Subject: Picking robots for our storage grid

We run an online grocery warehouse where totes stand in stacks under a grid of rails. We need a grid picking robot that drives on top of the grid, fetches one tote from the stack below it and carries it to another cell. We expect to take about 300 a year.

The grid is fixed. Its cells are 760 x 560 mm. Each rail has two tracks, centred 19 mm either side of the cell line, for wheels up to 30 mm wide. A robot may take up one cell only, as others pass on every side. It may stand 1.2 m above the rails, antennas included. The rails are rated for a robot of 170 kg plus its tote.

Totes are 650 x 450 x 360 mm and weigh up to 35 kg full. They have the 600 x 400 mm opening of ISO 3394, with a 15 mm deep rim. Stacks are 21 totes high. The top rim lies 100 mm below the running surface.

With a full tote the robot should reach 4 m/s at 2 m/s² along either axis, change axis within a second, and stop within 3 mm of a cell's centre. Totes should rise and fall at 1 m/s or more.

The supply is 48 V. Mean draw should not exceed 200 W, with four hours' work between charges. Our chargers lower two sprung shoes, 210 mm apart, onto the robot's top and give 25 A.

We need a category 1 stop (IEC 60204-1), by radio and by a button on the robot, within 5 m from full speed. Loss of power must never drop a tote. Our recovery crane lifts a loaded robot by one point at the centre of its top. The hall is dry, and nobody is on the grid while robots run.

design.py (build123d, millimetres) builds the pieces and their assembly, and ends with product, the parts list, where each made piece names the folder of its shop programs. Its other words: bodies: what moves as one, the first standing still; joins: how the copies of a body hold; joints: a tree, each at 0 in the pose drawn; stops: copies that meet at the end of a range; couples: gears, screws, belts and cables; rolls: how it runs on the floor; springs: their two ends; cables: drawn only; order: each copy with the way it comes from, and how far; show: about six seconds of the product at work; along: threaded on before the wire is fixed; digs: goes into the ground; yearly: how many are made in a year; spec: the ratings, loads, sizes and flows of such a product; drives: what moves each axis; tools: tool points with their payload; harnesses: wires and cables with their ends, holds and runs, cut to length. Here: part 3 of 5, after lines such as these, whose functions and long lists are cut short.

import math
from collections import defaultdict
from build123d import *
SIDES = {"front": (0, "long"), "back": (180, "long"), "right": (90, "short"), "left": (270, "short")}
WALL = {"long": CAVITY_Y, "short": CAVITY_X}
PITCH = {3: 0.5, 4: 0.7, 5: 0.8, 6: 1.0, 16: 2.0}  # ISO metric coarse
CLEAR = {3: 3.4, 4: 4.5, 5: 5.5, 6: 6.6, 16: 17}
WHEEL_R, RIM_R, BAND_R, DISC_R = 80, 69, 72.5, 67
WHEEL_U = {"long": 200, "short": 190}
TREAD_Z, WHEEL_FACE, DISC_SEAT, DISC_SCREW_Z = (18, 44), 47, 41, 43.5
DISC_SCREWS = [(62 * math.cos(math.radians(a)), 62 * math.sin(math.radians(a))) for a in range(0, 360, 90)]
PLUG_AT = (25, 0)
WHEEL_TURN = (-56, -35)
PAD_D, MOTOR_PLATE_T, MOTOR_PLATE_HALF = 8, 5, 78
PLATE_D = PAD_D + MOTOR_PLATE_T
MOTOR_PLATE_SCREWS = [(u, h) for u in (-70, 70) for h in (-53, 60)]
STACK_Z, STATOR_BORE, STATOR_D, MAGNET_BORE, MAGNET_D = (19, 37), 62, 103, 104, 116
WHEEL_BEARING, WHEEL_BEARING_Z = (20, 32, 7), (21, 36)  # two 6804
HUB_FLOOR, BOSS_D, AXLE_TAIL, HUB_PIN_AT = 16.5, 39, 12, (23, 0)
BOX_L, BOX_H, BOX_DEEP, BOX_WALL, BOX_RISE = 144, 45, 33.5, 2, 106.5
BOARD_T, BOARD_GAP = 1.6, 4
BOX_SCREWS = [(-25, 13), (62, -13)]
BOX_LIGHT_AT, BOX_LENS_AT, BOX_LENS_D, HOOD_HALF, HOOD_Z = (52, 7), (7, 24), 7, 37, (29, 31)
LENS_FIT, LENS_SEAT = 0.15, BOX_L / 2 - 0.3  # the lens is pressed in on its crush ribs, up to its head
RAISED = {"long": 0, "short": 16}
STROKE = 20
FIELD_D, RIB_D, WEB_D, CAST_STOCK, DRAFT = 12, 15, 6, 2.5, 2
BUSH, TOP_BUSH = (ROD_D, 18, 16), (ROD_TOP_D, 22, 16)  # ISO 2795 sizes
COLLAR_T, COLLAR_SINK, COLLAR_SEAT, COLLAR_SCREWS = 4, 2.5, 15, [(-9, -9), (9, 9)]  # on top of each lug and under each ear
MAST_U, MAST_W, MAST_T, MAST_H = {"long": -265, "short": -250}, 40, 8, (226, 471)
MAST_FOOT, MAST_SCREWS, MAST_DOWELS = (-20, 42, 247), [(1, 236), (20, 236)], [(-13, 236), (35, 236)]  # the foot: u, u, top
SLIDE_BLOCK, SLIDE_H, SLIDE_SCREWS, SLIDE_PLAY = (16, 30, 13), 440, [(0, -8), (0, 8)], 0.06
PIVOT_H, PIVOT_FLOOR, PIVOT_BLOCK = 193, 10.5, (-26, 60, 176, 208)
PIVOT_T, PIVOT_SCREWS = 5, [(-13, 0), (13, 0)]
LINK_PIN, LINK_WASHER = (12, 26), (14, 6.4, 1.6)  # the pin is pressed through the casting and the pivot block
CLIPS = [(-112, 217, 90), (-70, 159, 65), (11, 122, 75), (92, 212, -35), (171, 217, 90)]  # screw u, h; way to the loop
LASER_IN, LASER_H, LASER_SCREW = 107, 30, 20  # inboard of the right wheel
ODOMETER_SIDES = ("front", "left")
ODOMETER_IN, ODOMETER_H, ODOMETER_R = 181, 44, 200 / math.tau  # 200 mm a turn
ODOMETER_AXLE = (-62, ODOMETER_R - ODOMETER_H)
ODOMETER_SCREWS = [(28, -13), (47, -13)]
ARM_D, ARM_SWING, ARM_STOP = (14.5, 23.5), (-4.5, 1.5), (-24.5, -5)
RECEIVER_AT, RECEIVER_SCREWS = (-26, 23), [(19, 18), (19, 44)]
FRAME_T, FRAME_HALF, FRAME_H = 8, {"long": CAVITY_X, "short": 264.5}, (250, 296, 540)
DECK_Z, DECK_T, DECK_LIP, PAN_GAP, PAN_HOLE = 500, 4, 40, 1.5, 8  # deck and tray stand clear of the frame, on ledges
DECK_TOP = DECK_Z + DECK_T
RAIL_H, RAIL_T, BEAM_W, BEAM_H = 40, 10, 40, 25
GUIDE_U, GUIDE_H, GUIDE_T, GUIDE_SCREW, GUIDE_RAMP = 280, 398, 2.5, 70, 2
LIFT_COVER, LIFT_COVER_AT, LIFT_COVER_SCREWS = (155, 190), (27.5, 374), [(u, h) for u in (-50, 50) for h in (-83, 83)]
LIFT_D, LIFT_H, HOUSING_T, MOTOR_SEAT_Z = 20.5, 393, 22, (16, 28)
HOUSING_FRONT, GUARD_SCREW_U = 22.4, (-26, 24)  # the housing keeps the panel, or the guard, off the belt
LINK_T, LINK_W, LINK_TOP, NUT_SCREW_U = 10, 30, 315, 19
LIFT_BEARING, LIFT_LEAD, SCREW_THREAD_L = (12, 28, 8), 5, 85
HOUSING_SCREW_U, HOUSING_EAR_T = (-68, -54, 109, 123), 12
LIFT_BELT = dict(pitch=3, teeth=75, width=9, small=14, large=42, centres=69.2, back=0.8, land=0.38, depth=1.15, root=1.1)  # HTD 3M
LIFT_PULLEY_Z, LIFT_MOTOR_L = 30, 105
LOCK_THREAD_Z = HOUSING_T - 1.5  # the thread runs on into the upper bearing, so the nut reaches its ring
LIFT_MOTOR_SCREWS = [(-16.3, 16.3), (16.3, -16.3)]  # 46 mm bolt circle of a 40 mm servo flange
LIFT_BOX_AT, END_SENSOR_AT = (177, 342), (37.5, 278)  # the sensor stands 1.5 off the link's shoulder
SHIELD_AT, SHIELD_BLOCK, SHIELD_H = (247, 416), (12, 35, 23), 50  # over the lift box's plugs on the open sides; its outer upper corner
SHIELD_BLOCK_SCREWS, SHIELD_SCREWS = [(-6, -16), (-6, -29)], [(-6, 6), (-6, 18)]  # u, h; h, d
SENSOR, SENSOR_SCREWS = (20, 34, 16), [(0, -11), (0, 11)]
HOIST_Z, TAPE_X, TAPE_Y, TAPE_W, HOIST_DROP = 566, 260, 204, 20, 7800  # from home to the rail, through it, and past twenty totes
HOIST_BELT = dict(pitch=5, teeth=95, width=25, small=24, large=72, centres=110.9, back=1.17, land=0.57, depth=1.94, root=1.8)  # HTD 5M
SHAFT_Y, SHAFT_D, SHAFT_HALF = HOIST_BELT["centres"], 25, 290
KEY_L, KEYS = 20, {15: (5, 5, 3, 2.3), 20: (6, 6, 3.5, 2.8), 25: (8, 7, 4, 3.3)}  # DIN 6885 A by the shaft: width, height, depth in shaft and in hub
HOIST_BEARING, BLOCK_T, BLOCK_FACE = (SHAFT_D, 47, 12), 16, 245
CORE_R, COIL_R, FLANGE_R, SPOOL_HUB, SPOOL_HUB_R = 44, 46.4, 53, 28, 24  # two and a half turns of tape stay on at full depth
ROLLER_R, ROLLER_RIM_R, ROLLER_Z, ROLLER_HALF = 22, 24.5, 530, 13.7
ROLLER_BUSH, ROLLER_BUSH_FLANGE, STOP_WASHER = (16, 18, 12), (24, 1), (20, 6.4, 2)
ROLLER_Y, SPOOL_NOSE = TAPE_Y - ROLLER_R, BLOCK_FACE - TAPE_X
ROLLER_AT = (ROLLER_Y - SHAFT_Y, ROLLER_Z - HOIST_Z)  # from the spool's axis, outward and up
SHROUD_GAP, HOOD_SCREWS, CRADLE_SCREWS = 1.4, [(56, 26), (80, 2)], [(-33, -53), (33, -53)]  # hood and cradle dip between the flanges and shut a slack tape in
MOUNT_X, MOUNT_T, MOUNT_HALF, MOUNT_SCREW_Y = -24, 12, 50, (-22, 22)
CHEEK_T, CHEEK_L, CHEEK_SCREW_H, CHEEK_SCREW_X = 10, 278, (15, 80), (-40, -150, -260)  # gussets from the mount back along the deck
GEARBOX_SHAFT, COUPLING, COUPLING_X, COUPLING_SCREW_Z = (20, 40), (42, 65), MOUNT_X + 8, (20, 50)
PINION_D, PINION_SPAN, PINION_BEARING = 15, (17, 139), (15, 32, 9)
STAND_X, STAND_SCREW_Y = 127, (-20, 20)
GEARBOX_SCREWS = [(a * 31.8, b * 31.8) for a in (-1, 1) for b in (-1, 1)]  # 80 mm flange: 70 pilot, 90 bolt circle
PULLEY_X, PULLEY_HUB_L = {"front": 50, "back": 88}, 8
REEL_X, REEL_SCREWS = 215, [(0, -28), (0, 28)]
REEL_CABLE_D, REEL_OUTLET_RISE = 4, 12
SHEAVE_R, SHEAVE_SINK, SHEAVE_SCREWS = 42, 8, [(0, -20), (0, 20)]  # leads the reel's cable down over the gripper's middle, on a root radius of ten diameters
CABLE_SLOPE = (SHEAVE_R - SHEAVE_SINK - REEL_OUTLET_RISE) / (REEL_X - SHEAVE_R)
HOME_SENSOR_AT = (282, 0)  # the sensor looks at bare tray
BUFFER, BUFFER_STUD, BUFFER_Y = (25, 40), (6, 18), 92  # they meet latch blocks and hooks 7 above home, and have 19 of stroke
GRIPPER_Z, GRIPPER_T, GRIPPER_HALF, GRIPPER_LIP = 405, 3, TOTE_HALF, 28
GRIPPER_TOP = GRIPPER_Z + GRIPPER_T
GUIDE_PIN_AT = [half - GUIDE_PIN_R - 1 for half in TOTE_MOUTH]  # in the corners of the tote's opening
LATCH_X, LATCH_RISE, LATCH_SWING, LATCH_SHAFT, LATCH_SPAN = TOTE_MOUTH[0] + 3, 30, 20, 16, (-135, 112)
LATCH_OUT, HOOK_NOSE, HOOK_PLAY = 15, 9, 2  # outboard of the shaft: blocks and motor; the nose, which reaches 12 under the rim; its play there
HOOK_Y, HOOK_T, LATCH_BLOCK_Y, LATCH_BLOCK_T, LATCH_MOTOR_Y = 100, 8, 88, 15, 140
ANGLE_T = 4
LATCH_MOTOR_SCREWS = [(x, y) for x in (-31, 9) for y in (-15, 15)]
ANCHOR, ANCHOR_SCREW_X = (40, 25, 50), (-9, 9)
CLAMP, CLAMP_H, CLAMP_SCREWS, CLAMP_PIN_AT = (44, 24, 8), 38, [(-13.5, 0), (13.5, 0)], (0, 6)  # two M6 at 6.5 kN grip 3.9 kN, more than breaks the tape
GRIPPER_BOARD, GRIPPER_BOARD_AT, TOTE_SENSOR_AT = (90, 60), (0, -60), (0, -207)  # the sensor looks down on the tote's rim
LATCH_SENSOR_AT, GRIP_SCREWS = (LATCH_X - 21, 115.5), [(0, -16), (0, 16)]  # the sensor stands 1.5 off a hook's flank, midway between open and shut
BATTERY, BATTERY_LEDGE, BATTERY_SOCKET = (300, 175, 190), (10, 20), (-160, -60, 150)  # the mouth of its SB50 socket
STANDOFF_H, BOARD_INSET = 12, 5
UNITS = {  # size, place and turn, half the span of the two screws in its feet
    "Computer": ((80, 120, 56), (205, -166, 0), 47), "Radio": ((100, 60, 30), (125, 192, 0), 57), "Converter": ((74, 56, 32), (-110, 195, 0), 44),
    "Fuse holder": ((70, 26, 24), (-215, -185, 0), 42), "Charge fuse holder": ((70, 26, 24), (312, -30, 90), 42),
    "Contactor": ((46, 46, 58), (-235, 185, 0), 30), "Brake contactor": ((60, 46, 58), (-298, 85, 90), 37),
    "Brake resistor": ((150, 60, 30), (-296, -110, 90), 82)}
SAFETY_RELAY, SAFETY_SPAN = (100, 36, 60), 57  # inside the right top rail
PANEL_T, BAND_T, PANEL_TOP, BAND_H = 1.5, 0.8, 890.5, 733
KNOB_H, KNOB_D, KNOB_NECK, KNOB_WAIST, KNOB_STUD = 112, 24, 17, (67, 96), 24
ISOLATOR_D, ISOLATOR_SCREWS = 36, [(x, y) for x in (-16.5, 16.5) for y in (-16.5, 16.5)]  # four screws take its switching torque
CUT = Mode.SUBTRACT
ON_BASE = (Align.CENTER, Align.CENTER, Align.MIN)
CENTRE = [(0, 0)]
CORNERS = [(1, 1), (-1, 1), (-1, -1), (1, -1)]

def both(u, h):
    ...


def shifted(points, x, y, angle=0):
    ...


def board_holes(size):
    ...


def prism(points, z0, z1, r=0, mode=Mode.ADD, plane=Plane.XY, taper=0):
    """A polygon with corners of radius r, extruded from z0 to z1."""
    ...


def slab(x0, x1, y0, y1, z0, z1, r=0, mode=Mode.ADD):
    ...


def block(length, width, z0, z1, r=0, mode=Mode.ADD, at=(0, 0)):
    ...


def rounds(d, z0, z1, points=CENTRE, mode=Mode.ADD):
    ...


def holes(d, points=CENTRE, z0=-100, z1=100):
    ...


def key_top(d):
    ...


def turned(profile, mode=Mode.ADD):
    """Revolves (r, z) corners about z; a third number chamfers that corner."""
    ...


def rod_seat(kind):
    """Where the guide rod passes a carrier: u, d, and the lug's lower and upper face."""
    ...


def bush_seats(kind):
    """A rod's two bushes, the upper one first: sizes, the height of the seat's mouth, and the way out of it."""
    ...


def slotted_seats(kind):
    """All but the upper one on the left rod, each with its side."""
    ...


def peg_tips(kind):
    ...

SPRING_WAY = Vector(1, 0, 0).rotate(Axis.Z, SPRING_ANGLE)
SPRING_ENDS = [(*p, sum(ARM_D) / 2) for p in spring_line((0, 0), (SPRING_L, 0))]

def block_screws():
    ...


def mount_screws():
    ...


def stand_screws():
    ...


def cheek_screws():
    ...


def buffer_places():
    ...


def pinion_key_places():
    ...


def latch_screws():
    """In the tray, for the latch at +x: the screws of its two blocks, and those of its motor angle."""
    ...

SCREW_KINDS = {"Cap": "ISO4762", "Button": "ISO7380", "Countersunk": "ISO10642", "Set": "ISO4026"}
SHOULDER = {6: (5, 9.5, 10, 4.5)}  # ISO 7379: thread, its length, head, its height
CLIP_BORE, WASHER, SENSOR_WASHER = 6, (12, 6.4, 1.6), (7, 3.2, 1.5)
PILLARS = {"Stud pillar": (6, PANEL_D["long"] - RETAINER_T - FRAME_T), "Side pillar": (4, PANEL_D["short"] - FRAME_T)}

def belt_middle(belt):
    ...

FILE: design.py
def make_cable_grip():
    with BuildPart() as grip:
        block(24, 42, 0, 5, 3)
        block(24, 22, 5, 26, 3)
        rounds(12, 26, 36)
        holes(CLEAR[3], GRIP_SCREWS)
    return grip.part


def make_latch_motor():
    with BuildPart() as motor:
        slab(-40, LATCH_OUT, -20, 20, -33, 0, 3)
        rounds(13, 0, 1)
        with Locations((-40, 0, -16.5)):
            Cylinder(15.75, 56, rotation=(0, -90, 0), align=ON_BASE)
        holes(8.06, CENTRE, -25)
        holes(4, LATCH_MOTOR_SCREWS, -7)
    return motor.part


def make_latch_motor_shaft():
    with BuildPart() as shaft:
        rounds(8, -24.9, 15)
        slab(-4, 4, 3, 5, 3, 15, mode=CUT)
    return shaft.part


UNIT_STUDS = {"Fuse holder": both(25, 0), "Charge fuse holder": both(25, 0), "Contactor": both(13, 0),
              "Brake contactor": [(x, y) for x in (15, -15) for y in (-11, 11)]}  # its closing pole, then its opening one


def terminal_studs(size, flats, points, z):
    """Each with its seat and nut, and room for two cable lugs between them."""
    rounds(3 * size, z, z + 4, points)
    rounds(size, z, z + 14, points)
    with BuildSketch(Plane.XY.offset(z + 7)) as nuts:
        with Locations(*points):
            RegularPolygon(flats / 2, 6, major_radius=False)
    extrude(nuts.sketch, amount=0.8 * size)


def make_battery():
    (length, width, height), (x, y, z) = BATTERY, BATTERY_SOCKET
    with BuildPart() as battery:
        block(length, width, 0, height, 6)
        block(length - 40, width + 2 * BATTERY_LEDGE[0], 0, BATTERY_LEDGE[1])
        slab(x, -length / 2, y - 18.5, y + 18.5, z - 8, z + 8)
        for s in (-1, 1):  # grips
            block(110, 40, height - 45, height - 15, 8, CUT, at=(0, s * width / 2))
    return battery.part


def make_unit(name):
    (length, width, height), _, span = UNITS[name]
    with BuildPart() as unit:
        block(length, width, 0, height, 4)
        block(2 * span + 12, 20, 0, 4, 3)
        holes(CLEAR[4], both(span, 0))
        if name in UNIT_STUDS:
            terminal_studs(5, 8, UNIT_STUDS[name], height)
        else:
            with Locations((0, 0, height)), GridLocations(10, 1, length // 10 - 1, 1):
                Box(5, width, 10, mode=CUT)
    return unit.part


def make_safety_relay():
    length, width, height = SAFETY_RELAY
    with BuildPart() as relay:
        block(length, width, 0, height, 3)
        block(2 * SAFETY_SPAN + 12, 20, 0, 4, 3)
        holes(CLEAR[4], both(SAFETY_SPAN, 0))
    return relay.part


def make_fan():
    with BuildPart() as fan:
        block(60, 60, 0, 25, 4)
        holes(57)
        rounds(26, 0, 23)
        with Locations((0, 0, 12)), PolarLocations(20, 7):
            Box(15, 16, 1, rotation=(45, 0, 0))
        block(58, 3, 0, 2)
        holes(CLEAR[4], [(25 * a, 25 * b) for a, b in CORNERS])
    return fan.part


def make_lamp():
    with BuildPart() as lamp:
        with BuildSketch(Plane.XZ):
            with BuildLine():
                Polyline((2, 46), (0, 46), (0, -30), (11, -30), (11, 0), (25, 0), (25, 23))
                RadiusArc((25, 23), (2, 46), -23)
            make_face()
        revolve(axis=Axis.Z)
    return lamp.part


def make_isolator():
    with BuildPart() as switch:
        turned([(0, -45), (ISOLATOR_D / 2, -45), (ISOLATOR_D / 2, 0), (28, 0), (28, 18), (16, 18), (16, 26), (36, 26, 2), (36, 39), (22, 45), (0, 45)])
        holes(4, ISOLATOR_SCREWS, 0, 10)
    return switch.part


def make_stop_button():
    with BuildPart() as button:
        turned([(0, -32), (11, -32), (11, 0), (14.5, 0), (14.5, 16), (10, 18), (10, 30), (20, 36), (20, 42), (12, 44), (0, 44)])
    return button.part


def make_reset_button():
    with BuildPart() as button:
        turned([(0, -18), (4, -18), (4, 0), (5.5, 0), (5.5, 2.5), (3, 2.5), (3, 5), (4.8, 5), (4.8, 11, 1), (0, 11)])
    return button.part


SMA = 6.35  # 1/4-36 thread of an SMA bulkhead


def make_paddle_antenna():
    with BuildPart() as antenna:
        rounds(SMA, -12, 0)
        rounds(11.5, 0, 62)
        prism([(-8, 57), (8, 57), (8, 163), (-8, 163)], -4.5, 4.5, 6, plane=Plane.XZ)
    return antenna.part


def make_whip_antenna():
    with BuildPart() as antenna:
        turned([(0, -12), (SMA / 2, -12), (SMA / 2, 0), (10, 0), (10, 10), (7, 10), (6.5, 26), (2.5, 54), (2, 168), (3, 170), (3, 183, 1), (0, 183)])
    return antenna.part


# ---------------------------------------------------------------- list of pieces
BAR, SHEET, STAINLESS = "aluminium 6061-T6", "aluminium 5052-H32", "stainless steel 303"
BARE, PANEL, LIME, CAST_GREY = "aluminium", "#c9c3ae brushed aluminium", "#96ac22 paint", "#8d8c88 cast aluminium"
MADE = {
    ("mild steel S235", "zinc steel"): ["Motor plate"],
    (SHEET, BARE): ["Hoist deck", "Electronics tray", "Gripper tray", "Stud retainer", "Corner strap", "Roof", "Belt guard", "Rod collar", "Plug shield", "Roof hatch"],
    (SHEET, PANEL): ["Upper panel", "Lower panel", "Side panel"],
    (SHEET, LIME): ["Long band", "Short band"],
    (BAR, BARE): ["Stator hub", "Wheel disc", "Wheel rim", "Lift link", "Lift housing", "Odometer bracket", "Measuring wheel", "Right post", "Left post",
                  "Long frame", "Short frame", "Long top rail", "Short top rail", "Roof beam", "Right bearing block", "Left bearing block",
                  "Hoist mount", "Spool", "Tape anchor", "Latch block", "Latch motor angle", "Guide roller", "Battery stop",
                  "Bearing spacer", "Ledge", "Hoist cheek", "Pinion stand", "Shield block"],
    (BAR, "#1c1c1c black anodised aluminium"): ["Odometer arm", "Pivot block"],
    ("aluminium A356", CAST_GREY): ["Long carrier", "Short carrier"],
    (STAINLESS, "stainless steel"): ["Axle", "Lifting knob", "Latch shaft", "Roller pin"],
    ("stainless steel 304", "stainless steel"): ["Hook", "Tape clamp", "Battery clamp", "Odometer spring", "Handle", "Mast"],
    ("hardened shaft steel", "bright steel"): ["Spool shaft", "Pinion shaft"],
    ("alloy steel 42CrMo4", "chrome"): ["Guide rod"],
    ("TPU", "#96691e rubber"): ["Tread"],
    ("PC-ABS V0", "#d9d8d0 plastic"): ["Drive cover"],
    ("acetal (POM)", "black plastic"): ["Guide pin", "Tape hood", "Tape cradle"],
    ("HDPE", "black plastic"): ["Charge rail", "Cavity guide", "Lift cover"],
    ("copper", "nickel"): ["Contact strip"],
    ("FR4", "green"): ["Drive board", "Power board", "Control board", "Gripper board"],
    ("phosphor bronze", "bronze"): ["Floating rod bush", "Floating top bush", "Slide block"],
}
PIECES = {name: {"folder": name.lower().replace(" ", "_"), "material": material, "finish": finish} for (material, finish), names in MADE.items() for name in names}


def thread(male, d, z0, z1, points=CENTRE, pitch=None):
    return [{"male": male, "d": d, "pitch": pitch or PITCH[d], "from": [x, y, z0], "to": [x, y, z1]} for x, y in points]


def bought(name, what, material, finish, grams, threads=None, **words):
    PIECES[name] = {"bought": what, "material": material, "finish": finish, "grams": grams, **({"threads": threads} if threads else {}), **words}


PIECES["Lifting knob"]["threads"] = thread(True, 16, -KNOB_STUD, -4.5)
PIECES["Roof beam"]["threads"] = thread(False, 16, -BEAM_H, 0)
PIECES |= {name: {"bought": what} for name, what in {
    "Wheel bearing inner": "BEARING 6804", "Wheel bearing outer": "BEARING 6804", "Hoist bearing inner": "BEARING 6005", "Hoist bearing outer": "BEARING 6005",
    "Pinion bearing inner": "BEARING 6002", "Pinion bearing outer": "BEARING 6002", "Frame dowel": "ISO2338 5x16", "Washer M6": "ISO7089 M6",
    "Thin nut": "ISO4035 M12x1", "Nut M5": "ISO4032 M5", "Short dowel": "ISO2338 4x8", "Stop pin": "ISO2338 4x20", "Hook pin": "ISO2338 4x30",
    "Tape pin": "ISO2338 4x20", "Bush peg": "ISO2338 3x8",
    "Rivet": "RIVET 3x6.5", "Standoff": "STANDOFF M3x12",
    "Clinch nut M4": "CLINCH M4", "Clinch nut M5": "CLINCH M5", "Clinch nut M6": "CLINCH M6"}.items()}
HUB_MOTOR = "frameless outer-rotor brushless motor 116 x 18, 48 V, 5 N m, 15 N m peak, 500 rpm"
BALL_SCREW = "ball screw and nut 16 x 5, thread 85 long, 13.5 kN"
LIFT_MOTOR = "brushless servo motor 40 mm, 48 V 200 W, 0.32 N m, 0.96 N m peak, 6000 rpm, with absolute encoder and 0.6 N m holding brake, 12 V 4 W"
HOIST_MOTOR = "servo gear motor 80 mm, 48 V 750 W, 3000 rpm, planetary 4:1, 9 N m, keyed shaft 20 x 40, with CAN drive, multi-turn encoder and 5 N m spring-applied brake on the motor"
LATCH_MOTOR = "DC gear motor 24 V 15 W, 1.8 N m at 25 rpm, self-locking"
SHEAVE = "through-deck cable sheave 90 mm for 4 mm cable, ball bearing, in a box with keepers"
ENCODER, THRUST = "shaft encoder 20 mm, 5 V, 1024 lines, ball bearings", "angular contact ball bearing 7001-2RS, 12 x 28 x 8"
bought("Stator", HUB_MOTOR + ": stator with winding thermistor", "electrical steel", "copper", 950)
bought("Magnet ring", HUB_MOTOR + ": rotor", "steel", "dark grey steel", 285)
bought("Encoder ring", "two-track magnetic encoder pole ring 43 x 39 x 6", "ferrite", "black", 8)
bought("Encoder head", "absolute magnetic encoder read head 5 V, SPI, with leads", "plastic", "black plastic", 3)
bought("Circlip", "inverted-lug bore circlip JV 32 x 1.2, for the DIN 472 groove 33.7 x 1.3", "spring steel", "blackened steel", 2.3, flexible=True)
bought("Wheel plug", "rubber blanking plug for 8.2 mm, grip 6", "rubber", "black rubber", 0.5)
bought("Board spacer", "spacer sleeve 6 x 3.2 x 4", "aluminium", BARE, 0.2)
bought("Rod bush", "oil-filled sintered bush 12 x 18 x 16, ISO 2795", "sintered bronze", "bronze", 15)
bought("Roller bush", "flanged wrapped composite bush 16 x 18 x 12, flange 24 x 1", "steel with PTFE lining", "bronze", 6.5)
bought("Latch bush", "wrapped composite bush 16 x 18 x 15", "steel with PTFE lining", "bronze", 6)
bought("Top bush", "oil-filled sintered bush 16 x 22 x 16, ISO 2795", "sintered bronze", "bronze", 19)
bought("Link pin", "hardened dowel pin 12 m6 x 26 with M6 inside thread, DIN 7979", "bearing steel", "steel", 21, thread(False, 6, LINK_PIN[1], LINK_PIN[1] - 12))
bought("Link washer", "washer 6.4 x 14 x 1.6", "steel", "blackened steel", 1.5)
bought("Gap pad", "two-part thermal gap filler 5 W/mK, 1.7 ml, cured in place", "silicone", "grey rubber", 5)
bought("Status lens", "push-in light guide with crush ribs, for a 7 mm hole", "PC", "#5a1018 plastic", 0.2)
bought("Buffer", "rubber buffer 25 x 40 with M6 stud, 70 Shore A", "rubber", "black rubber", 34, thread(True, BUFFER_STUD[0], 0, -BUFFER_STUD[1]))
bought("Rubber stop", "self-adhesive polyurethane bumper strip 40 x 8 x 5, 90 Shore A", "rubber", "black rubber", 2)
bought("Coupling", "rigid shaft coupling 42 x 65, bores 20 and 15, keyways", "steel", "blackened steel", 575,
       [{"male": False, "d": 5, "pitch": PITCH[5], "from": [d / 2 + KEYS[d][3], 0, z], "to": [COUPLING[0] / 2, 0, z]} for d, z in zip((GEARBOX_SHAFT[0], PINION_D), COUPLING_SCREW_Z)])
bought("Cable clip", "cushioned P-clip for 6 mm, long leg, M4", "zinc steel", "zinc steel", 5)
bought("Rail laser", "laser contrast sensor 5 V, class 1, 10 kHz", "plastic", "black plastic", 70)
bought("Odometer encoder", ENCODER, "aluminium", "black plastic", 18)
bought("Odometer encoder shaft", ENCODER, "stainless steel", "stainless steel", 6)
bought("Line driver", "encoder line driver 5 V with metal plug hood", "zinc", "nickel", 110)
bought("End sensor", "twin inductive position sensor 5 to 30 V, NPN, 3 mm on any metal", "plastic", "yellow plastic", 25)
bought("Photo sensor", "photoelectric distance switch 5 to 30 V, NPN", "plastic", "blue plastic", 25)
bought("Ball screw", BALL_SCREW, "bearing steel", "bright steel", 160, thread(True, 12, LOCK_THREAD_Z, LIFT_PULLEY_Z, pitch=1) + thread(False, 6, -SCREW_THREAD_L, 12 - SCREW_THREAD_L))
bought("Stop washer", "washer 6.4 x 20 x 2", "zinc steel", "zinc steel", 4.4)
bought("Sensor washer", "spacer washer 3.2 x 7 x 1.5", "zinc steel", "zinc steel", 0.35)

bought("Ball nut", BALL_SCREW, "bearing steel", "grey steel", 220)
bought("Lift bearing inner", THRUST, "bearing steel", "steel", 7)
bought("Lift bearing outer", THRUST, "bearing steel", "steel", 15)
bought("Lift motor", LIFT_MOTOR, "aluminium", "grey paint", 770, thread(False, 4, 0, -9, LIFT_MOTOR_SCREWS))
bought("Lift motor shaft", LIFT_MOTOR, "steel", "steel", 16)
bought("Lift belt", "timing belt round-tooth 3 mm, 9 wide, endless, 225 long, 75 teeth", "rubber", "black rubber", 5, flexible=True)
bought("Hoist belt", "high-torque timing belt round-tooth 5 mm, 25 wide, endless, 475 long, 95 teeth", "rubber", "black rubber", 41, flexible=True)
bought("Hoist motor", HOIST_MOTOR, "aluminium", "black paint", 5770, thread(False, 6, 0, -13, GEARBOX_SCREWS))
bought("Hoist motor shaft", HOIST_MOTOR, "steel", "steel", 130)
bought("Key", "parallel key DIN 6885 A 8 x 7 x 20", "steel C45", "steel", 8)
bought("Pinion key", "parallel key DIN 6885 A 5 x 5 x 20", "steel C45", "steel", 3.7)
bought("Hoist tape", "rolled stainless tape 20 x 0.08, EN 10151 +C1700, round edges, breaks at 2.7 kN, 8.7 m, eyelet at one end; all four from one coil",
       "stainless spring steel 301", "stainless steel", 110)
bought("Cable reel", "spring-return cable reel with 4-way slip ring, 8.5 m of reeling cable, 2 x 0.5 mm2 and a twisted pair of 0.14", "steel", "dark grey paint", 1300)
bought("Fairlead", SHEAVE, "aluminium", "black anodised aluminium", 52)
bought("Fairlead sheave", SHEAVE, "acetal", "black plastic", 85)
bought("Cable grip", "cable anchor with 4-way socket", "PA6", "black plastic", 25)
bought("Latch motor", LATCH_MOTOR, "zinc alloy", "zinc alloy", 390, thread(False, 4, 0, -7, LATCH_MOTOR_SCREWS))
bought("Latch motor shaft", LATCH_MOTOR, "steel", "steel", 19)
bought("Battery", "lithium-ion battery 48 V 30 Ah with BMS protection, thermistors, shunt, isolated CAN, charger-present output and SB50 socket; "
       "its charge port lies behind an ideal diode and wakes on the charger's voltage", "plastic", "dark grey plastic", 17000)
bought("Computer", "fanless embedded computer 24 V 12 W", "aluminium", "black anodised aluminium", 650)
bought("Radio", "5 GHz radio module 24 V 5 W, Ethernet, two SMA sockets", "aluminium", "grey paint", 280)
bought("Safety relay", "radio safety relay 24 V 4 W, PL e: 869 MHz stop receiver that trips on silence, two-channel stop input with cross-short test, "
       "feedback loop, one instant and two off-delayed 3 A outputs", "plastic", "yellow plastic", 260)
bought("Converter", "DC-DC converter 48 V to 24 V 100 W, common minus, fused input", "aluminium", BARE, 300)
bought("Fuse holder", "MIDI fuse holder with 58 V 40 A fuse", "plastic", "black plastic", 70)
bought("Charge fuse holder", "MIDI fuse holder with 58 V 30 A fuse", "plastic", "black plastic", 70)
bought("Contactor", "DC contactor 100 A with mirror contact, coil 24 V 5 W", "plastic", "black plastic", 220)
bought("Brake contactor", "DC contactor 100 A, linked main poles 1 NO and 1 NC, mirror contact, coil 24 V 5 W", "plastic", "black plastic", 300)
bought("Brake resistor", "aluminium-housed braking resistor 1.5 ohm, 15 kJ a stop, with leads and an NC thermal switch", "aluminium", BARE, 520)
bought("Fan", "fan 24 V 2 W, 60 x 25", "plastic", "black plastic", 60)
bought("Grommet", "rubber grommet 20 x 28 x 4", "rubber", "black rubber", 4)
for (name, (size, length)), grams in zip(PILLARS.items(), (19, 9)):
    bought(name, f"hexagon pillar M{size} x {length}, male 8", "zinc steel", "zinc steel", grams, thread(True, size, 0, -FRAME_T) + thread(False, size, length, length - 14))
bought("Panel stud", "captive panel screw M6 x 16 with 24 mm washer head", "stainless steel", "stainless steel", 8, thread(True, 6, -5, -16))
bought("Lamp", "LED dome lamp 50 mm, green, 24 V 2 W", "PC", "#35f07a plastic", 60, thread(True, 22, 0, -14, pitch=1))
bought("Isolator", "rotary battery isolator switch 60 V 100 A, four-screw panel mounting", "plastic", "black plastic", 190, thread(False, 4, 0, 10, ISOLATOR_SCREWS))
bought("Stop button", "emergency stop switch 22 mm, 40 mm head, twist release, 2 NC, one-piece body", "plastic", "red plastic", 50, thread(True, 22, 0, -14, pitch=1))
bought("Reset button", "miniature push button 8 mm, 1 NO, 24 V", "plastic", "red plastic", 5, thread(True, 8, 0, -9, pitch=0.75))
bought("Paddle antenna", "5 GHz dipole antenna with SMA bulkhead", "plastic", "black plastic", 28, thread(True, SMA, 0, -12, pitch=0.7))
bought("Whip antenna", "whip antenna with SMA bulkhead", "plastic", "black plastic", 30, thread(True, SMA, 0, -12, pitch=0.7))
bought("Panel nut M22", "panel nut M22 x 1", "PA6", "black plastic", 2, thread(False, 22, 0, 5, pitch=1))
bought("Panel nut M8", "panel nut M8 x 0.75", "brass", "nickel", 1, thread(False, 8, 0, 2, pitch=0.75))
bought("Antenna nut", "SMA bulkhead nut 1/4-36", "brass", "brass", 0.5, thread(False, SMA, 0, 2, pitch=0.7))
bought("Arm pin", "shoulder screw 6 x 12, M5, ISO 7379, 12.9", "alloy steel 12.9", "blackened steel", 6.3, thread(True, SHOULDER[6][0], 0, -SHOULDER[6][1]))
PULLEYS = {  # belt, size, bore, hub, set screw, flanged, keyed
    "Lift motor pulley": (LIFT_BELT, "small", 6, 16, 3, True, False), "Lift screw pulley": (LIFT_BELT, "large", 10, 28, 5, False, False),
    "Hoist motor pulley": (HOIST_BELT, "small", PINION_D, 28, 4, True, True), "Hoist shaft pulley": (HOIST_BELT, "large", SHAFT_D, 56, 6, True, True)}
for (name, (belt, size, bore, hub, screw, _, keyed)), grams in zip(PULLEYS.items(), (7, 45, 70, 760)):
    bought(name, f"timing pulley HTD {belt['pitch']}M, {belt[size]} teeth, {belt['width']} mm belt, bore {bore}" + ", keyway" * keyed, "aluminium 6061", BARE, grams,
           [{"male": False, "d": screw, "pitch": PITCH[screw], "from": [bore / 2 + (KEYS[bore][3] if keyed else 0), 0, PULLEY_HUB_L / 2], "to": [hub / 2, 0, PULLEY_HUB_L / 2]}])


# ---------------------------------------------------------------- assembly
PLACES, BODIES = defaultdict(list), defaultdict(list, body=[])
JOINS, JOINTS, COUPLES, DRIVES, STOPS, SPRINGS, LINES, ROLLING = ([] for _ in range(8))
HERE, OVER, UPRIGHT = Location(), Rot(180, 0, 0), Rot(-90, 0, 0)
ABOVE, BELOW = (0, 0, 1), (0, 0, -1)


def heading(place, way):
    return [round(v, 5) for v in (place * Pos(*way)).position - place.position]


class Bench:
    """A sub-assembly: places copies in its own frame, and keeps the steps that put them there."""

    def __init__(self, name, frame=HERE, body="body", steps=None):
        self.name, self.frame, self.body, self.steps = name, frame, body, [] if steps is None else steps

    def aside(self, name, at=HERE, body=None):
        return Bench(name, self.frame * at, body or self.body)

    def at(self, at=HERE, body=None):
        return Bench(self.name, self.frame * at, body or self.body, self.steps)

    def point(self, x=0, y=0, z=0):
        return [round(v, 3) for v in (self.frame * Pos(x, y, z)).position]

    def way(self, x=0, y=0, z=0):
        return heading(self.frame, (x, y, z))

    def copy(self, piece, at=HERE, body=None):
        PLACES[piece].append(self.frame * at)
        name = f"{piece}-{len(PLACES[piece])}"
        BODIES[body or self.body].append(name)
        return name

    def put_all(self, piece, places, way=ABOVE, travel=50, to=None, by="press"):
        """Like copies in one step; way is in the piece's own frame."""
        names = [self.copy(piece, at) for at in places]
        self.steps.append({"put": names, "from": heading(self.frame * places[0], way), "travel": travel})
        JOINS.extend([name, to, by] for name in names if to)
        return names

    def put(self, piece, at=HERE, way=ABOVE, travel=50, to=None, by="press"):
        return self.put_all(piece, [at], way, travel, to, by)[0]

    def lay(self, piece, at, how):
        self.steps.append({"put": [self.copy(piece, at)], "in_place": how})
        return self.steps[-1]["put"][0]

    def unit(self, parts, at=HERE, way=ABOVE, travel=50):
        """The parts of one bought unit, each with its body."""
        names = [self.copy(piece, at, body) for piece, body in parts.items()]
        self.steps.append({"put": names, "from": heading(self.frame * at, way), "travel": travel})
        return names

    def take(self, other, way=ABOVE, travel=60, path=None):
        move = {"path": [self.way(*leg) for leg in path]} if path else {"from": self.way(*way), "travel": travel}
        self.steps += [{"group": other.name, "steps": other.steps}, {"put": ["@" + other.name], **move}]

    def screws(self, kind, size, length, points, z, turn=HERE):
        """Screws, set screws, shoulder screws and shaft nuts go in with medium-strength thread locker."""
        piece = f"{kind} screw M{size}x{length}"
        PIECES[piece] = {"bought": f"{SCREW_KINDS[kind]} M{size}x{length}"}
        return self.put_all(piece, [Pos(x, y, z) * turn for x, y in points], travel=length + 10)

    def set_screw(self, size, length, tip, z):
        return self.screws("Set", size, length, [(tip + length, 0)], z, Rot(0, 90, 0))

    def hinge(self, name, on, **words):
        JOINTS.append({"name": name, "type": "hinge", "on": on, "moves": name, "at": self.point(), "axis": self.way(z=1), **words})


def spots(points, z, turn=HERE):
    return [Pos(x, y, z) * turn for x, y in points]


def side_frame_of(side):
    turn, kind = SIDES[side]
    return Rot(0, 0, turn) * Pos(0, -WALL[kind], 0) * Rot(90, 0, 0)


def fit_drive_box(box, plate):
    box.put_all("Board spacer", spots(BOX_SCREWS, 0))
    box.put("Gap pad", to=plate, by="glue")  # laid on wet, it cures between board and plate, which takes the bridge's heat
    box.board = box.put("Drive board", Pos(0, 0, BOARD_GAP))
    box.cover = box.put("Drive cover")
    box.put("Status lens", Pos(LENS_SEAT, *BOX_LENS_AT) * Rot(0, 90, 0), travel=6, to=box.cover)
    box.screws("Cap", 3, 12, BOX_SCREWS, BOARD_GAP + BOARD_T + BOX_WALL)
    return box


def fit_sensor(bench, piece, washers=False):
    bench.sensor = bench.put(piece)
    if washers:  # they keep the screws' tips inside the sheet
        bench.put_all("Sensor washer", spots(SENSOR_SCREWS, SENSOR[2]))
    bench.screws("Cap", 3, 20, SENSOR_SCREWS, SENSOR[2] + SENSOR_WASHER[2] * washers)
    return bench


def wheel_module(carrier, name, u, turn):
    module = carrier.aside(name + " module", Pos(u, WHEEL_R))
    module.plate = module.put("Motor plate")
    module.put("Short dowel", Pos(*HUB_PIN_AT, PAD_D + 0.2), to=module.plate)
    hub = module.put("Stator hub")
    module.encoder = module.put("Encoder head", to=hub, by="glue")
    module.stator = module.put("Stator", to=hub, by="glue")

    rotor = module.aside(name + " rotor", Rot(0, 0, turn), name)
    rim = rotor.put("Wheel rim")
    module.tread = rotor.lay("Tread", HERE, "poured")  # injected round the rim, which lies in the mould
    JOINS.append([module.tread, rim, "overmould"])
    magnets = rotor.put("Magnet ring", Pos(0, 0, STACK_Z[0]), to=rim, by="glue")
    disc = rotor.put("Wheel disc")
    rotor.screws("Button", 4, 10, DISC_SCREWS, DISC_SCREW_Z)
    rotor.put("Wheel plug", Pos(*PLUG_AT, WHEEL_FACE))
    rotor.put("Encoder ring", Pos(0, 0, 18), BELOW, to=disc, by="glue")
    spindle = module.aside(name + " axle")
    spindle.put("Axle")
    for z, way in zip(WHEEL_BEARING_Z, (BELOW, ABOVE)):
        _, outer = spindle.unit({"Wheel bearing inner": carrier.body, "Wheel bearing outer": name}, Pos(0, 0, z), way)
        JOINS.append([outer, disc, "press"])
        if way == BELOW:
            spindle.at(body=name).put("Bearing spacer")
    rotor.take(spindle, BELOW)
    rotor.put("Circlip", Pos(0, 0, WHEEL_BEARING_Z[0]), BELOW)

    module.take(rotor)
    module.put("Thin nut", Pos(0, 0, PAD_D) * OVER)
    module.box = fit_drive_box(module.at(Pos(0, BOX_RISE, PLATE_D)), module.plate)
    carrier.take(module)
    carrier.screws("Button", 6, 12, shifted(MOTOR_PLATE_SCREWS, u, WHEEL_R), PLATE_D)
    module.at(Pos(0, 0, sum(TREAD_Z) / 2)).hinge(name, carrier.body)
    DRIVES.append({"joint": name, "by": [module.stator, magnets], "rated": 5, "peak": 10, "speed": round(math.degrees(4000 / WHEEL_R))})
    return module


def fit_odometer(base, casting, side, droop):
    """A raised carrier's arm hangs on its stop."""
    arm_body, wheel_body = side + " odometer arm", side + " odometer wheel"
    seats = [Plane(end, z_dir=SPRING_WAY * s).location for end, s in zip(SPRING_ENDS, (1, -1))]
    holder = base.aside(side + " odometer bracket")
    holder.put("Odometer bracket")
    stop = base.put("Stop pin", Pos(*ARM_STOP, FIELD_D - 8), to=casting)
    holder.at(seats[1]).screws("Cap", 5, 6, CENTRE, 0)
    base.take(holder)
    base.screws("Cap", 4, 12, ODOMETER_SCREWS, ARM_D[0] - 0.5)
    swing = base.aside(arm_body, Rot(0, 0, droop), arm_body)
    arm = swing.put("Odometer arm")
    swing.at(seats[0]).screws("Cap", 5, 6, CENTRE, 0)
    base.axle = swing.at(Pos(*ODOMETER_AXLE), wheel_body)
    base.encoder, _ = base.axle.unit({"Odometer encoder": arm_body, "Odometer encoder shaft": wheel_body})
    base.axle.at(Rot(0, 0, 180), arm_body).set_screw(3, 5, 10, sum(ARM_D) / 2)
    wheel = base.axle.put("Measuring wheel")
    base.axle.set_screw(3, 5, 3, 33)
    base.take(swing)
    base.put("Arm pin", Pos(0, 0, FIELD_D))
    SPRINGS.append({"copy": base.put("Odometer spring", seats[1], heading(seats[1].inverse(), ABOVE)),
                    "from": [base.body, base.point(*SPRING_ENDS[1])], "to": [arm_body, base.point(*SPRING_ENDS[0])]})
    base.driver = base.put("Line driver", Pos(*RECEIVER_AT, FIELD_D))
    base.screws("Cap", 4, 12, shifted(RECEIVER_SCREWS, *RECEIVER_AT), FIELD_D + 3)
    swing.at(Pos(0, 0, sum(ARM_D) / 2)).hinge(arm_body, base.body, range=[end - droop for end in ARM_SWING])
    base.axle.at(Pos(0, 0, ARM_D[1])).hinge(wheel_body, arm_body)
    STOPS.extend({"joint": arm_body, "at": end - droop, "between": [arm, stop]} for end in ARM_SWING)
    if not droop:
        ROLLING.append([wheel_body, wheel])
    return base


def build_carrier(side):
    kind = SIDES[side][1]
    wheel, (u, d, low, high) = WHEEL_U[kind], rod_seat(kind)
    bench = Bench(side + " carrier", side_frame_of(side) * Pos(0, RAISED[kind]), side + " carrier")
    JOINTS.append({"name": side + " lift", "type": "slide", "on": "body", "moves": bench.body, "at": bench.point(0, PIVOT_H, LIFT_D),
                   "axis": [0, 0, 1], "range": [-RAISED[kind], STROKE - RAISED[kind]]})
    bench.casting = bench.put(kind.capitalize() + " carrier")
    bench.put_all("Bush peg", [Pos(*tip) * OVER for tip in peg_tips(kind)], travel=25, to=bench.casting)
    for fit, (s, bush, mouth, out) in zip(("", *3 * ["floating "]), [(-1, *bush_seats(kind)[0]), *slotted_seats(kind)]):
        piece = fit + ("rod bush" if bush == BUSH else "top bush")
        bench.put(piece.capitalize(), Pos(s * u, mouth - out * bush[2], d) * Rot(-90 * out, 0, 0), travel=20, to=bench.casting)
    seat, out = (high - COLLAR_SINK, 1) if kind == "long" else (low + COLLAR_SINK, -1)
    for s in (-1, 1):
        collar = bench.at(Pos(s * u, seat, d) * Rot(-90 * out, 0, 45 - 45 * s))
        collar.put("Rod collar", travel=20)
        collar.screws("Cap", 3, 8, COLLAR_SCREWS, COLLAR_T)
    mast = bench.at(Pos(MAST_U[kind], 0, FIELD_D))
    mast.put_all("Frame dowel", spots(MAST_DOWELS, -8.5), travel=20, to=bench.casting)
    mast.put("Mast")
    mast.screws("Countersunk", 6, 20, MAST_SCREWS, MAST_T)
    bench.put("Link pin", Pos(0, PIVOT_H), to=bench.casting)
    bench.wheels = [wheel_module(bench, f"{side} wheel {n}", s * wheel, turn) for n, s, turn in zip("AB", (-1, 1), WHEEL_TURN)]
    if not RAISED[kind]:
        ROLLING.extend([f"{side} wheel {n}", module.tread] for n, module in zip("AB", bench.wheels))
    bench.laser = bench.put("Rail laser", Pos(wheel - LASER_IN, LASER_H, FIELD_D))
    bench.screws("Cap", 4, 16, shifted(both(LASER_SCREW, 0), wheel - LASER_IN, LASER_H), FIELD_D + 8)
    if side in ODOMETER_SIDES:
        bench.odometer = fit_odometer(bench.at(Pos(ODOMETER_IN - wheel, ODOMETER_H)), bench.casting, side, ARM_SWING[1] if RAISED[kind] else 0)
    bench.clips = bench.put_all("Cable clip", [Pos(x, y, FIELD_D) * Rot(0, 0, turn) for x, y, turn in CLIPS])
    bench.screws("Cap", 4, 10, [clip[:2] for clip in CLIPS], FIELD_D + 1.6)
    bench.put("Pivot block", Pos(0, PIVOT_H, PIVOT_FLOOR))
    bench.screws("Countersunk", 5, 12, shifted(PIVOT_SCREWS, 0, PIVOT_H), PIVOT_FLOOR + PIVOT_T)
    return bench


def fit_lift(wall, side, carrier):
    raised, screw_body, motor_body = RAISED[SIDES[side][1]], side + " lift screw", side + " lift rotor"
    slide = wall.at(Pos(MAST_U[SIDES[side][1]], SLIDE_H, FRAME_T))
    slide.put("Slide block")
    slide.screws("Cap", 6, 20, SLIDE_SCREWS, SLIDE_BLOCK[2])
    lift = wall.aside(side + " lift unit", Pos(0, LIFT_H, LIFT_D) * UPRIGHT)
    housing = lift.put("Lift housing")
    ram, seat = lift.aside(side + " lift ram", body=carrier.body), LINK_TOP + raised - LIFT_H
    screw, nut = ram.copy("Ball screw", body=screw_body), ram.copy("Ball nut", Pos(0, 0, seat))
    ram.steps.append({"put": [screw, nut]})
    tail = ram.at(Pos(0, 0, -SCREW_THREAD_L) * OVER, screw_body)
    tail.put("Stop washer")  # keeps the nut on the screw
    tail.screws("Button", 6, 10, CENTRE, STOP_WASHER[2])
    ram.put("Lift link", Pos(0, LINK_T / 2, PIVOT_H + raised - LIFT_H) * Rot(90, 0, 0), (0, -1, 0))
    ram.screws("Cap", 5, 20, both(NUT_SCREW_U, 0), seat + 10)
    for z, way in ((0, BELOW), (HOUSING_T - LIFT_BEARING[2], ABOVE)):
        inner, outer = lift.unit({"Lift bearing inner": screw_body, "Lift bearing outer": "body"}, Pos(0, 0, z), way)
        JOINS.extend([[inner, screw, "press"], [outer, housing, "press"]])
        if way == BELOW:
            lift.take(ram, BELOW)
    spindle = lift.at(body=screw_body)
    spindle.put("Thin nut", Pos(0, 0, HOUSING_T))  # drawn up until the pair has no end play, and locked
    lift.drive = lift.at(Pos(LIFT_BELT["centres"], 0) * Rot(0, 0, 180), motor_body)
    lift.motor, shaft = lift.drive.unit({"Lift motor": "body", "Lift motor shaft": motor_body}, Pos(0, 0, MOTOR_SEAT_Z[0]), BELOW, 60)
    lift.screws("Cap", 4, 20, shifted(LIFT_MOTOR_SCREWS, LIFT_BELT["centres"], 0), MOTOR_SEAT_Z[1])
    small = lift.drive.put("Lift motor pulley", Pos(0, 0, LIFT_PULLEY_Z))
    lift.drive.set_screw(3, 5, 2.5, LIFT_PULLEY_Z + PULLEY_HUB_L / 2)
    large = spindle.put("Lift screw pulley", Pos(0, 0, LIFT_PULLEY_Z))
    spindle.set_screw(5, 8, 4.5, LIFT_PULLEY_Z + PULLEY_HUB_L / 2)
    # the belt is endless: it is slipped over the unflanged pulley, and tightened by shifting the motor
    belt = lift.drive.at(body="body").lay("Lift belt", Pos(0, 0, LIFT_PULLEY_Z + belt_middle(LIFT_BELT)), "threaded")
    if SIDES[side][1] == "short":
        front = lift.at(Pos(0, -HOUSING_FRONT, HOUSING_T / 2) * Rot(90, 0, 0))
        front.put("Belt guard")
        front.screws("Button", 4, 8, [(u, 0) for u in GUARD_SCREW_U], PANEL_T)
    wall.take(lift)
    wall.screws("Cap", 6, 20, [(u, LIFT_H + HOUSING_T / 2) for u in HOUSING_SCREW_U], FRAME_T + HOUSING_EAR_T)
    pin = wall.at(Pos(0, PIVOT_H + raised, LINK_PIN[1]), carrier.body)
    pin.put("Link washer")
    pin.screws("Button", 6, 10, CENTRE, LINK_WASHER[2])
    wall.put("Lift cover", Pos(*LIFT_COVER_AT) * OVER)
    wall.screws("Countersunk", 3, 10, shifted(LIFT_COVER_SCREWS, *LIFT_COVER_AT), -GUIDE_T, OVER)
    lift.ends = fit_sensor(wall.at(Pos(*END_SENSOR_AT, FRAME_T)), "End sensor")
    lift.box = fit_drive_box(wall.at(Pos(*LIFT_BOX_AT, FRAME_T)), wall.plate)
    if SIDES[side][1] == "short":
        shield = wall.at(Pos(*SHIELD_AT, FRAME_T))
        shield.put("Shield block")
        shield.screws("Cap", 4, 30, SHIELD_BLOCK_SCREWS, SHIELD_BLOCK[2])
        shield.put("Plug shield")
        shield.at(Plane.YZ.location).screws("Button", 4, 8, SHIELD_SCREWS, PANEL_T)
    spindle.hinge(screw_body, "body")
    lift.drive.hinge(motor_body, "body")
    COUPLES.extend([{"follows": screw_body, "drive": side + " lift", "ratio": -360 / LIFT_LEAD, "between": [screw, nut], "unit": True},
                    {"follows": motor_body, "drive": screw_body, "between": [small, large], "belt": belt}])  # 42 to 14 teeth
    # 0.32 N m through 3:1 on a 5 mm lead, 90% efficient
    DRIVES.append({"joint": side + " lift", "by": [lift.motor, shaft], "rated": 1080, "peak": 3200, "speed": 165, "brake": True})
    return lift


def tape_ends(s):
    """Where a tape leaves its spool and meets its roller, as y, z, and its way there. The front ones leave on top, the back ones underneath."""
    spool, roller, radii = Vector(s * SHAFT_Y, HOIST_Z), Vector(s * ROLLER_Y, ROLLER_Z), (-s * (COIL_R + 0.6), ROLLER_R + 0.6)
    way = (roller - spool).normalized().rotate(Axis.Z, s * math.degrees(math.asin((radii[1] - radii[0]) / (roller - spool).length)))
    return [tuple(centre + way.rotate(Axis.Z, 90 * s) * r)[:2] for centre, r in zip((spool, roller), radii)], (way.X, way.Y)

def fit_hoist(robot):
    sheave = robot.at(Pos(SHEAVE_R, 0, DECK_TOP - SHEAVE_SINK) * Rot(90, 0, 0))
    sheave.unit({"Fairlead": "body", "Fairlead sheave": "cable sheave"}, way=(0, 1, 0), travel=80)
    sheave.hinge("cable sheave", "body")
    robot.screws("Cap", 4, 8, shifted(SHEAVE_SCREWS, SHEAVE_R, 0), DECK_TOP + 3)
    along_x = Pos(0, 0, HOIST_Z) * Plane.YZ.location
    drive = robot.aside("hoist drive", along_x)
    drive.put("Hoist mount", Pos(0, 0, MOUNT_X))
    drive.motor, output = drive.unit({"Hoist motor": "body", "Hoist motor shaft": "hoist rotor"}, Pos(0, 0, MOUNT_X), BELOW, 90)
    drive.screws("Button", 6, 20, GEARBOX_SCREWS, MOUNT_X + MOUNT_T)
    for s, outward in ((-1, ABOVE), (1, BELOW)):
        cheek = Bench(drive.name, Pos(MOUNT_X + MOUNT_T, s * (MOUNT_HALF + CHEEK_T / 2) + CHEEK_T / 2, DECK_TOP) * Rot(90, 0, 0), steps=drive.steps)
        cheek.put("Hoist cheek", way=outward)
        cheek.screws("Cap", 5, 20, [(-MOUNT_T / 2, h) for h in CHEEK_SCREW_H], *((CHEEK_T, HERE) if s < 0 else (0, OVER)))
    rotor, small = drive.at(body="hoist rotor"), {}
    rotor.put("Coupling", Pos(0, 0, COUPLING_X))
    pinion = rotor.aside("pinion shaft")
    pinion.put("Pinion shaft")
    pinion.put("Pinion key", Pos(0, 0, pinion_key_places()[0]), (1, 0, 0))
    rotor.take(pinion)
    for d, length, z in zip((GEARBOX_SHAFT[0], PINION_D), (8, 12), COUPLING_SCREW_Z):
        rotor.set_screw(5, length, key_top(d), COUPLING_X + z)
    for (side, x), key in zip(PULLEY_X.items(), pinion_key_places()[1:]):
        rotor.put("Pinion key", Pos(0, 0, key), (1, 0, 0))
        small[side] = rotor.put("Hoist motor pulley", Pos(0, 0, x), travel=100)
        rotor.set_screw(4, 4, key_top(PINION_D), x + PULLEY_HUB_L / 2)
    drive.at(Pos(0, 0, MOUNT_X)).hinge("hoist rotor", "body")
    robot.take(drive, travel=400)
    robot.screws("Cap", 5, 16, cheek_screws(), DECK_Z, OVER)
    robot.screws("Cap", 6, 16, mount_screws(), DECK_Z, OVER)
    mouth = [0, 0, DECK_TOP - SHEAVE_SINK]
    for side, s, body in (("front", -1, "hoist"), ("back", 1, "back spool shaft")):
        line = drive.aside(side + " spool line", Pos(s * SHAFT_Y, 0), body)
        line.put("Spool shaft")
        line.put("Key", Pos(0, 0, PULLEY_X[side] + 12), (1, 0, 0))
        large = line.put("Hoist shaft pulley", Pos(0, 0, PULLEY_X[side]), travel=250)
        line.set_screw(6, 12, key_top(SHAFT_D), PULLEY_X[side] + PULLEY_HUB_L / 2)
        for end, flip in ((1, HERE), (-1, OVER)):
            roller = f"{side} {'right' if end > 0 else 'left'} tape roller"
            stand = line.aside(roller + " block", Pos(0, 0, end * BLOCK_FACE) * Rot(0, 90 - 90 * end, 0), "body")
            housing = stand.put("Right bearing block" if s == end else "Left bearing block")
            _, outer = stand.unit({"Hoist bearing inner": body, "Hoist bearing outer": "body"}, Pos(0, 0, -HOIST_BEARING[2]))
            JOINS.append([outer, housing, "press"])
            pin = stand.at(Pos(s * end * ROLLER_AT[0], ROLLER_AT[1]))
            pin.put("Roller pin", way=BELOW, to=housing)
            wheel = pin.aside(roller, Pos(0, 0, TAPE_X - BLOCK_FACE), roller)
            shell = wheel.put("Guide roller")
            for turn in (HERE, OVER):
                wheel.put("Roller bush", turn * Pos(0, 0, ROLLER_HALF), to=shell)
            wheel.hinge(roller, "body")
            pin.take(wheel)
            pin.put("Stop washer", Pos(0, 0, 2 * (TAPE_X - BLOCK_FACE)))
            pin.screws("Button", 6, 10, CENTRE, 2 * (TAPE_X - BLOCK_FACE) + STOP_WASHER[2])
            line.take(stand, (0, 0, end), 80)
            hub = line.at(Pos(0, 0, end * TAPE_X) * flip)
            hub.put("Key", Pos(0, 0, 14), (1, 0, 0), 15)
            spool = hub.put("Spool")
            hub.set_screw(5, 8, key_top(SHAFT_D), 21)
            hub.at(Rot(0, 0, 180)).screws("Countersunk", 4, 10, [(CORE_R - 0.32, 0)], 0, Rot(0, 90, 0))
            JOINS.append([hub.lay("Hoist tape", Pos(0, 0, -TAPE_W / 2), "wound"), spool, "linked"])
            lane = line.at(Pos(0, 0, end * TAPE_X) * Rot(0, 90 - 90 * end, 0), "body")
            lane.put("Tape cradle", way=(0, -1, 0), travel=30)
            lane.screws("Cap", 5, 35, CRADLE_SCREWS, TAPE_W / 2)
            x, tape, (points, way) = end * TAPE_X, ROLLER_R + 0.6, tape_ends(s)
            start = [["body", [x, *point], [0, *way]] for point in points] + [["body", [x, ROLLER_Y, ROLLER_Z + tape], [0, 1, 0]]] * (s > 0)
            fall = [[on, [x, s * (ROLLER_Y + tape), z], [0, 0, -1]] for on, z in (("body", ROLLER_Z), ("gripper", GRIPPER_TOP + ANCHOR[2]))]
            LINES.extend({"d": 1, "finish": "stainless steel", "through": stretch} for stretch in (start + fall[:1], fall))
        robot.take(line, travel=400)
        # the belt is endless: it is slipped over spool and loose block, then over the pinion shaft's free end
        belt = robot.lay("Hoist belt", along_x * Pos(0, 0, PULLEY_X[side] + belt_middle(HOIST_BELT)) * Rot(0, 0, 90 - 90 * s), "threaded")
        if body == "hoist":
            paid_out = math.radians((CORE_R + COIL_R) / 2)  # the coil shrinks as it pays out; this is its mean
            line.hinge(body, "body", range=[0, round(HOIST_DROP / paid_out)])
            JOINTS.append({"name": "gripper drop", "type": "cord", "on": "body", "moves": "gripper", "at": mouth, "axis": [0, 0, -1], "range": [0, HOIST_DROP]})
            COUPLES.extend([{"follows": "hoist rotor", "drive": body, "between": [small[side], large], "belt": belt},  # 72 to 24 teeth
                            {"follows": "gripper drop", "drive": body, "ratio": paid_out, "drum": spool}])
        else:
            line.hinge(body, "body")
            COUPLES.append({"follows": body, "drive": "hoist rotor", "between": [large, small[side]], "belt": belt})
    outboard = drive.aside("pinion stand", Pos(0, 0, STAND_X))  # it goes on the pinion shaft after both belts, and finds its place there
    housing = outboard.put("Pinion stand")
    _, outer = outboard.unit({"Pinion bearing inner": "hoist rotor", "Pinion bearing outer": "body"}, Pos(0, 0, MOUNT_T - PINION_BEARING[2]))
    JOINS.append([outer, housing, "press"])
    robot.take(outboard, (1, 0, 0), 30)
    robot.screws("Cap", 6, 16, stand_screws(), DECK_Z, OVER)
    robot.put_all("Washer M6", spots(block_screws(), DECK_Z, OVER))  # they bridge the deck's slots
    robot.screws("Cap", 6, 16, block_screws(), DECK_Z - WASHER[2], OVER)
    for end, s in CORNERS:
        lane = robot.at(Pos(end * TAPE_X, s * SHAFT_Y, HOIST_Z) * Rot(0, 0, 90 * s) * Rot(90, 0, 0))
        lane.put("Tape hood", way=(0, 1, 0), travel=130)
        lane.screws("Cap", 5, 35, HOOD_SCREWS, end * s * TAPE_W / 2, HERE if end == s else OVER)
    robot.put_all("Buffer", spots(buffer_places(), DECK_Z, OVER))
    # the drive limits the peak; the belts are sized for the brake's steady 60 N m at the spools, 525 N in each, but not yet for its jerk from full speed
    DRIVES.append({"joint": "hoist", "by": [drive.motor, output], "rated": 26, "peak": 50, "speed": 1500, "brake": True})
    drive.reel = robot.put("Cable reel", Pos(REEL_X, 0, DECK_TOP), travel=150)
    robot.screws("Cap", 4, 8, shifted(REEL_SCREWS, REEL_X, 0), DECK_TOP + 3)
    fall = [["body", mouth, [0, 0, -1]], ["gripper", [0, 0, GRIPPER_TOP + 36], [0, 0, -1]]]
    start = [["body", [REEL_X, 0, DECK_TOP + REEL_OUTLET_RISE], [-1, 0, CABLE_SLOPE]]]
    start += [["body", turn.point(y=SHEAVE_R), turn.way(x=-1)] for turn in (sheave.at(Rot(0, 0, a)) for a in (-math.degrees(math.atan(CABLE_SLOPE)), 45))]
    LINES.extend({"d": REEL_CABLE_D, "finish": "black rubber", "through": stretch} for stretch in (start + fall[:1], fall))
    drive.home = fit_sensor(robot.at(Pos(*HOME_SENSOR_AT, DECK_TOP)), "Photo sensor")
    return drive


def fit_latch(tray, name):
    latch = tray.aside(name + " unit", Pos(LATCH_X, 0, GRIPPER_T + LATCH_RISE) * Rot(90, 0, 0), name)
    latch.put("Latch shaft")
    for s, end in ((1, "outer"), (-1, "inner")):
        stand = latch.aside(f"{name} {end} block", Pos(0, 0, s * LATCH_BLOCK_Y), "gripper")
        stand.put("Latch bush", Pos(0, 0, -LATCH_BLOCK_T / 2), to=stand.put("Latch block"))
        latch.take(stand, (0, 0, s))
        hook = latch.put("Hook", Pos(0, 0, s * HOOK_Y), (0, 0, s))
        latch.put("Hook pin", Pos(-15, 0, s * HOOK_Y) * Rot(0, 90, 0), to=hook)
    latch.drive = latch.aside(name + " drive", Pos(0, 0, -LATCH_MOTOR_Y), "gripper")
    latch.drive.put("Latch motor angle")
    latch.motor, shaft = latch.drive.unit({"Latch motor": "gripper", "Latch motor shaft": name}, way=BELOW)
    latch.drive.screws("Cap", 4, 10, LATCH_MOTOR_SCREWS, ANGLE_T)
    latch.take(latch.drive, BELOW)
    latch.at(Rot(0, 0, 90)).set_screw(5, 5, 3, LATCH_SPAN[0] + 6)
    latch.state = fit_sensor(tray.at(Pos(*LATCH_SENSOR_AT, GRIPPER_T) * Rot(0, 0, 90)), "End sensor")
    tray.take(latch, path=[(-16.5, 0, 0), (0, 0, 70)])
    for size, length, points in zip((5, 4), (12, 8), latch_screws()):
        tray.screws("Button", size, length, points, 0, OVER)
    latch.hinge(name, "gripper", range=[-LATCH_SWING, 0])
    DRIVES.append({"joint": name, "by": [latch.motor, shaft], "rated": 1.8, "peak": 3.6, "speed": 150})
    return latch


def fit_board(bench, piece, size, at, sheet):
    """bench stands on the sheet's underside."""
    points = shifted(board_holes(size), *at)
    bench.put_all("Standoff", spots(points, 0), BELOW, 20, sheet)
    board = bench.put(piece, Pos(*at, STANDOFF_H))
    bench.screws("Cap", 3, 8, points, STANDOFF_H + BOARD_T)
    return board


def build_gripper():
    bench = Bench("gripper", Pos(0, 0, GRIPPER_Z), "gripper")
    bench.tray = bench.put("Gripper tray")
    bench.board = fit_board(bench, "Gripper board", GRIPPER_BOARD, GRIPPER_BOARD_AT, bench.tray)
    bench.latches = [fit_latch(bench.at(Rot(0, 0, turn)), name) for turn, name in ((0, "right latch"), (180, "left latch"))]
    pins = [(a * GUIDE_PIN_AT[0], b * GUIDE_PIN_AT[1]) for a, b in CORNERS]
    bench.put_all("Guide pin", spots(pins, 0), BELOW)
    bench.screws("Cap", 6, 20, pins, GRIPPER_T)
    for a, b in CORNERS:
        anchor = bench.at(Pos(a * TAPE_X, b * TAPE_Y, GRIPPER_T) * Rot(0, 0, 90 - 90 * b))
        post = anchor.put("Tape anchor")
        anchor.screws("Button", 5, 12, [(x, -ANCHOR[1] / 2) for x in ANCHOR_SCREW_X], -GRIPPER_T, OVER)
        clamp = anchor.at(Pos(0, 0, CLAMP_H) * UPRIGHT)
        clamp.put("Tape clamp", travel=10)
        clamp.screws("Cap", 6, 20, CLAMP_SCREWS, CLAMP[2])
        clamp.put("Tape pin", Pos(*CLAMP_PIN_AT, CLAMP[2] - 20), travel=25, to=post)
    bench.seated = fit_sensor(bench.at(Pos(*TOTE_SENSOR_AT, GRIPPER_T) * Rot(0, 0, 90)), "Photo sensor", washers=True)
    bench.grip = bench.put("Cable grip", Pos(0, 0, GRIPPER_T))
    bench.last = bench.screws("Cap", 3, 8, GRIP_SCREWS, GRIPPER_T + 5)[0]
    return bench
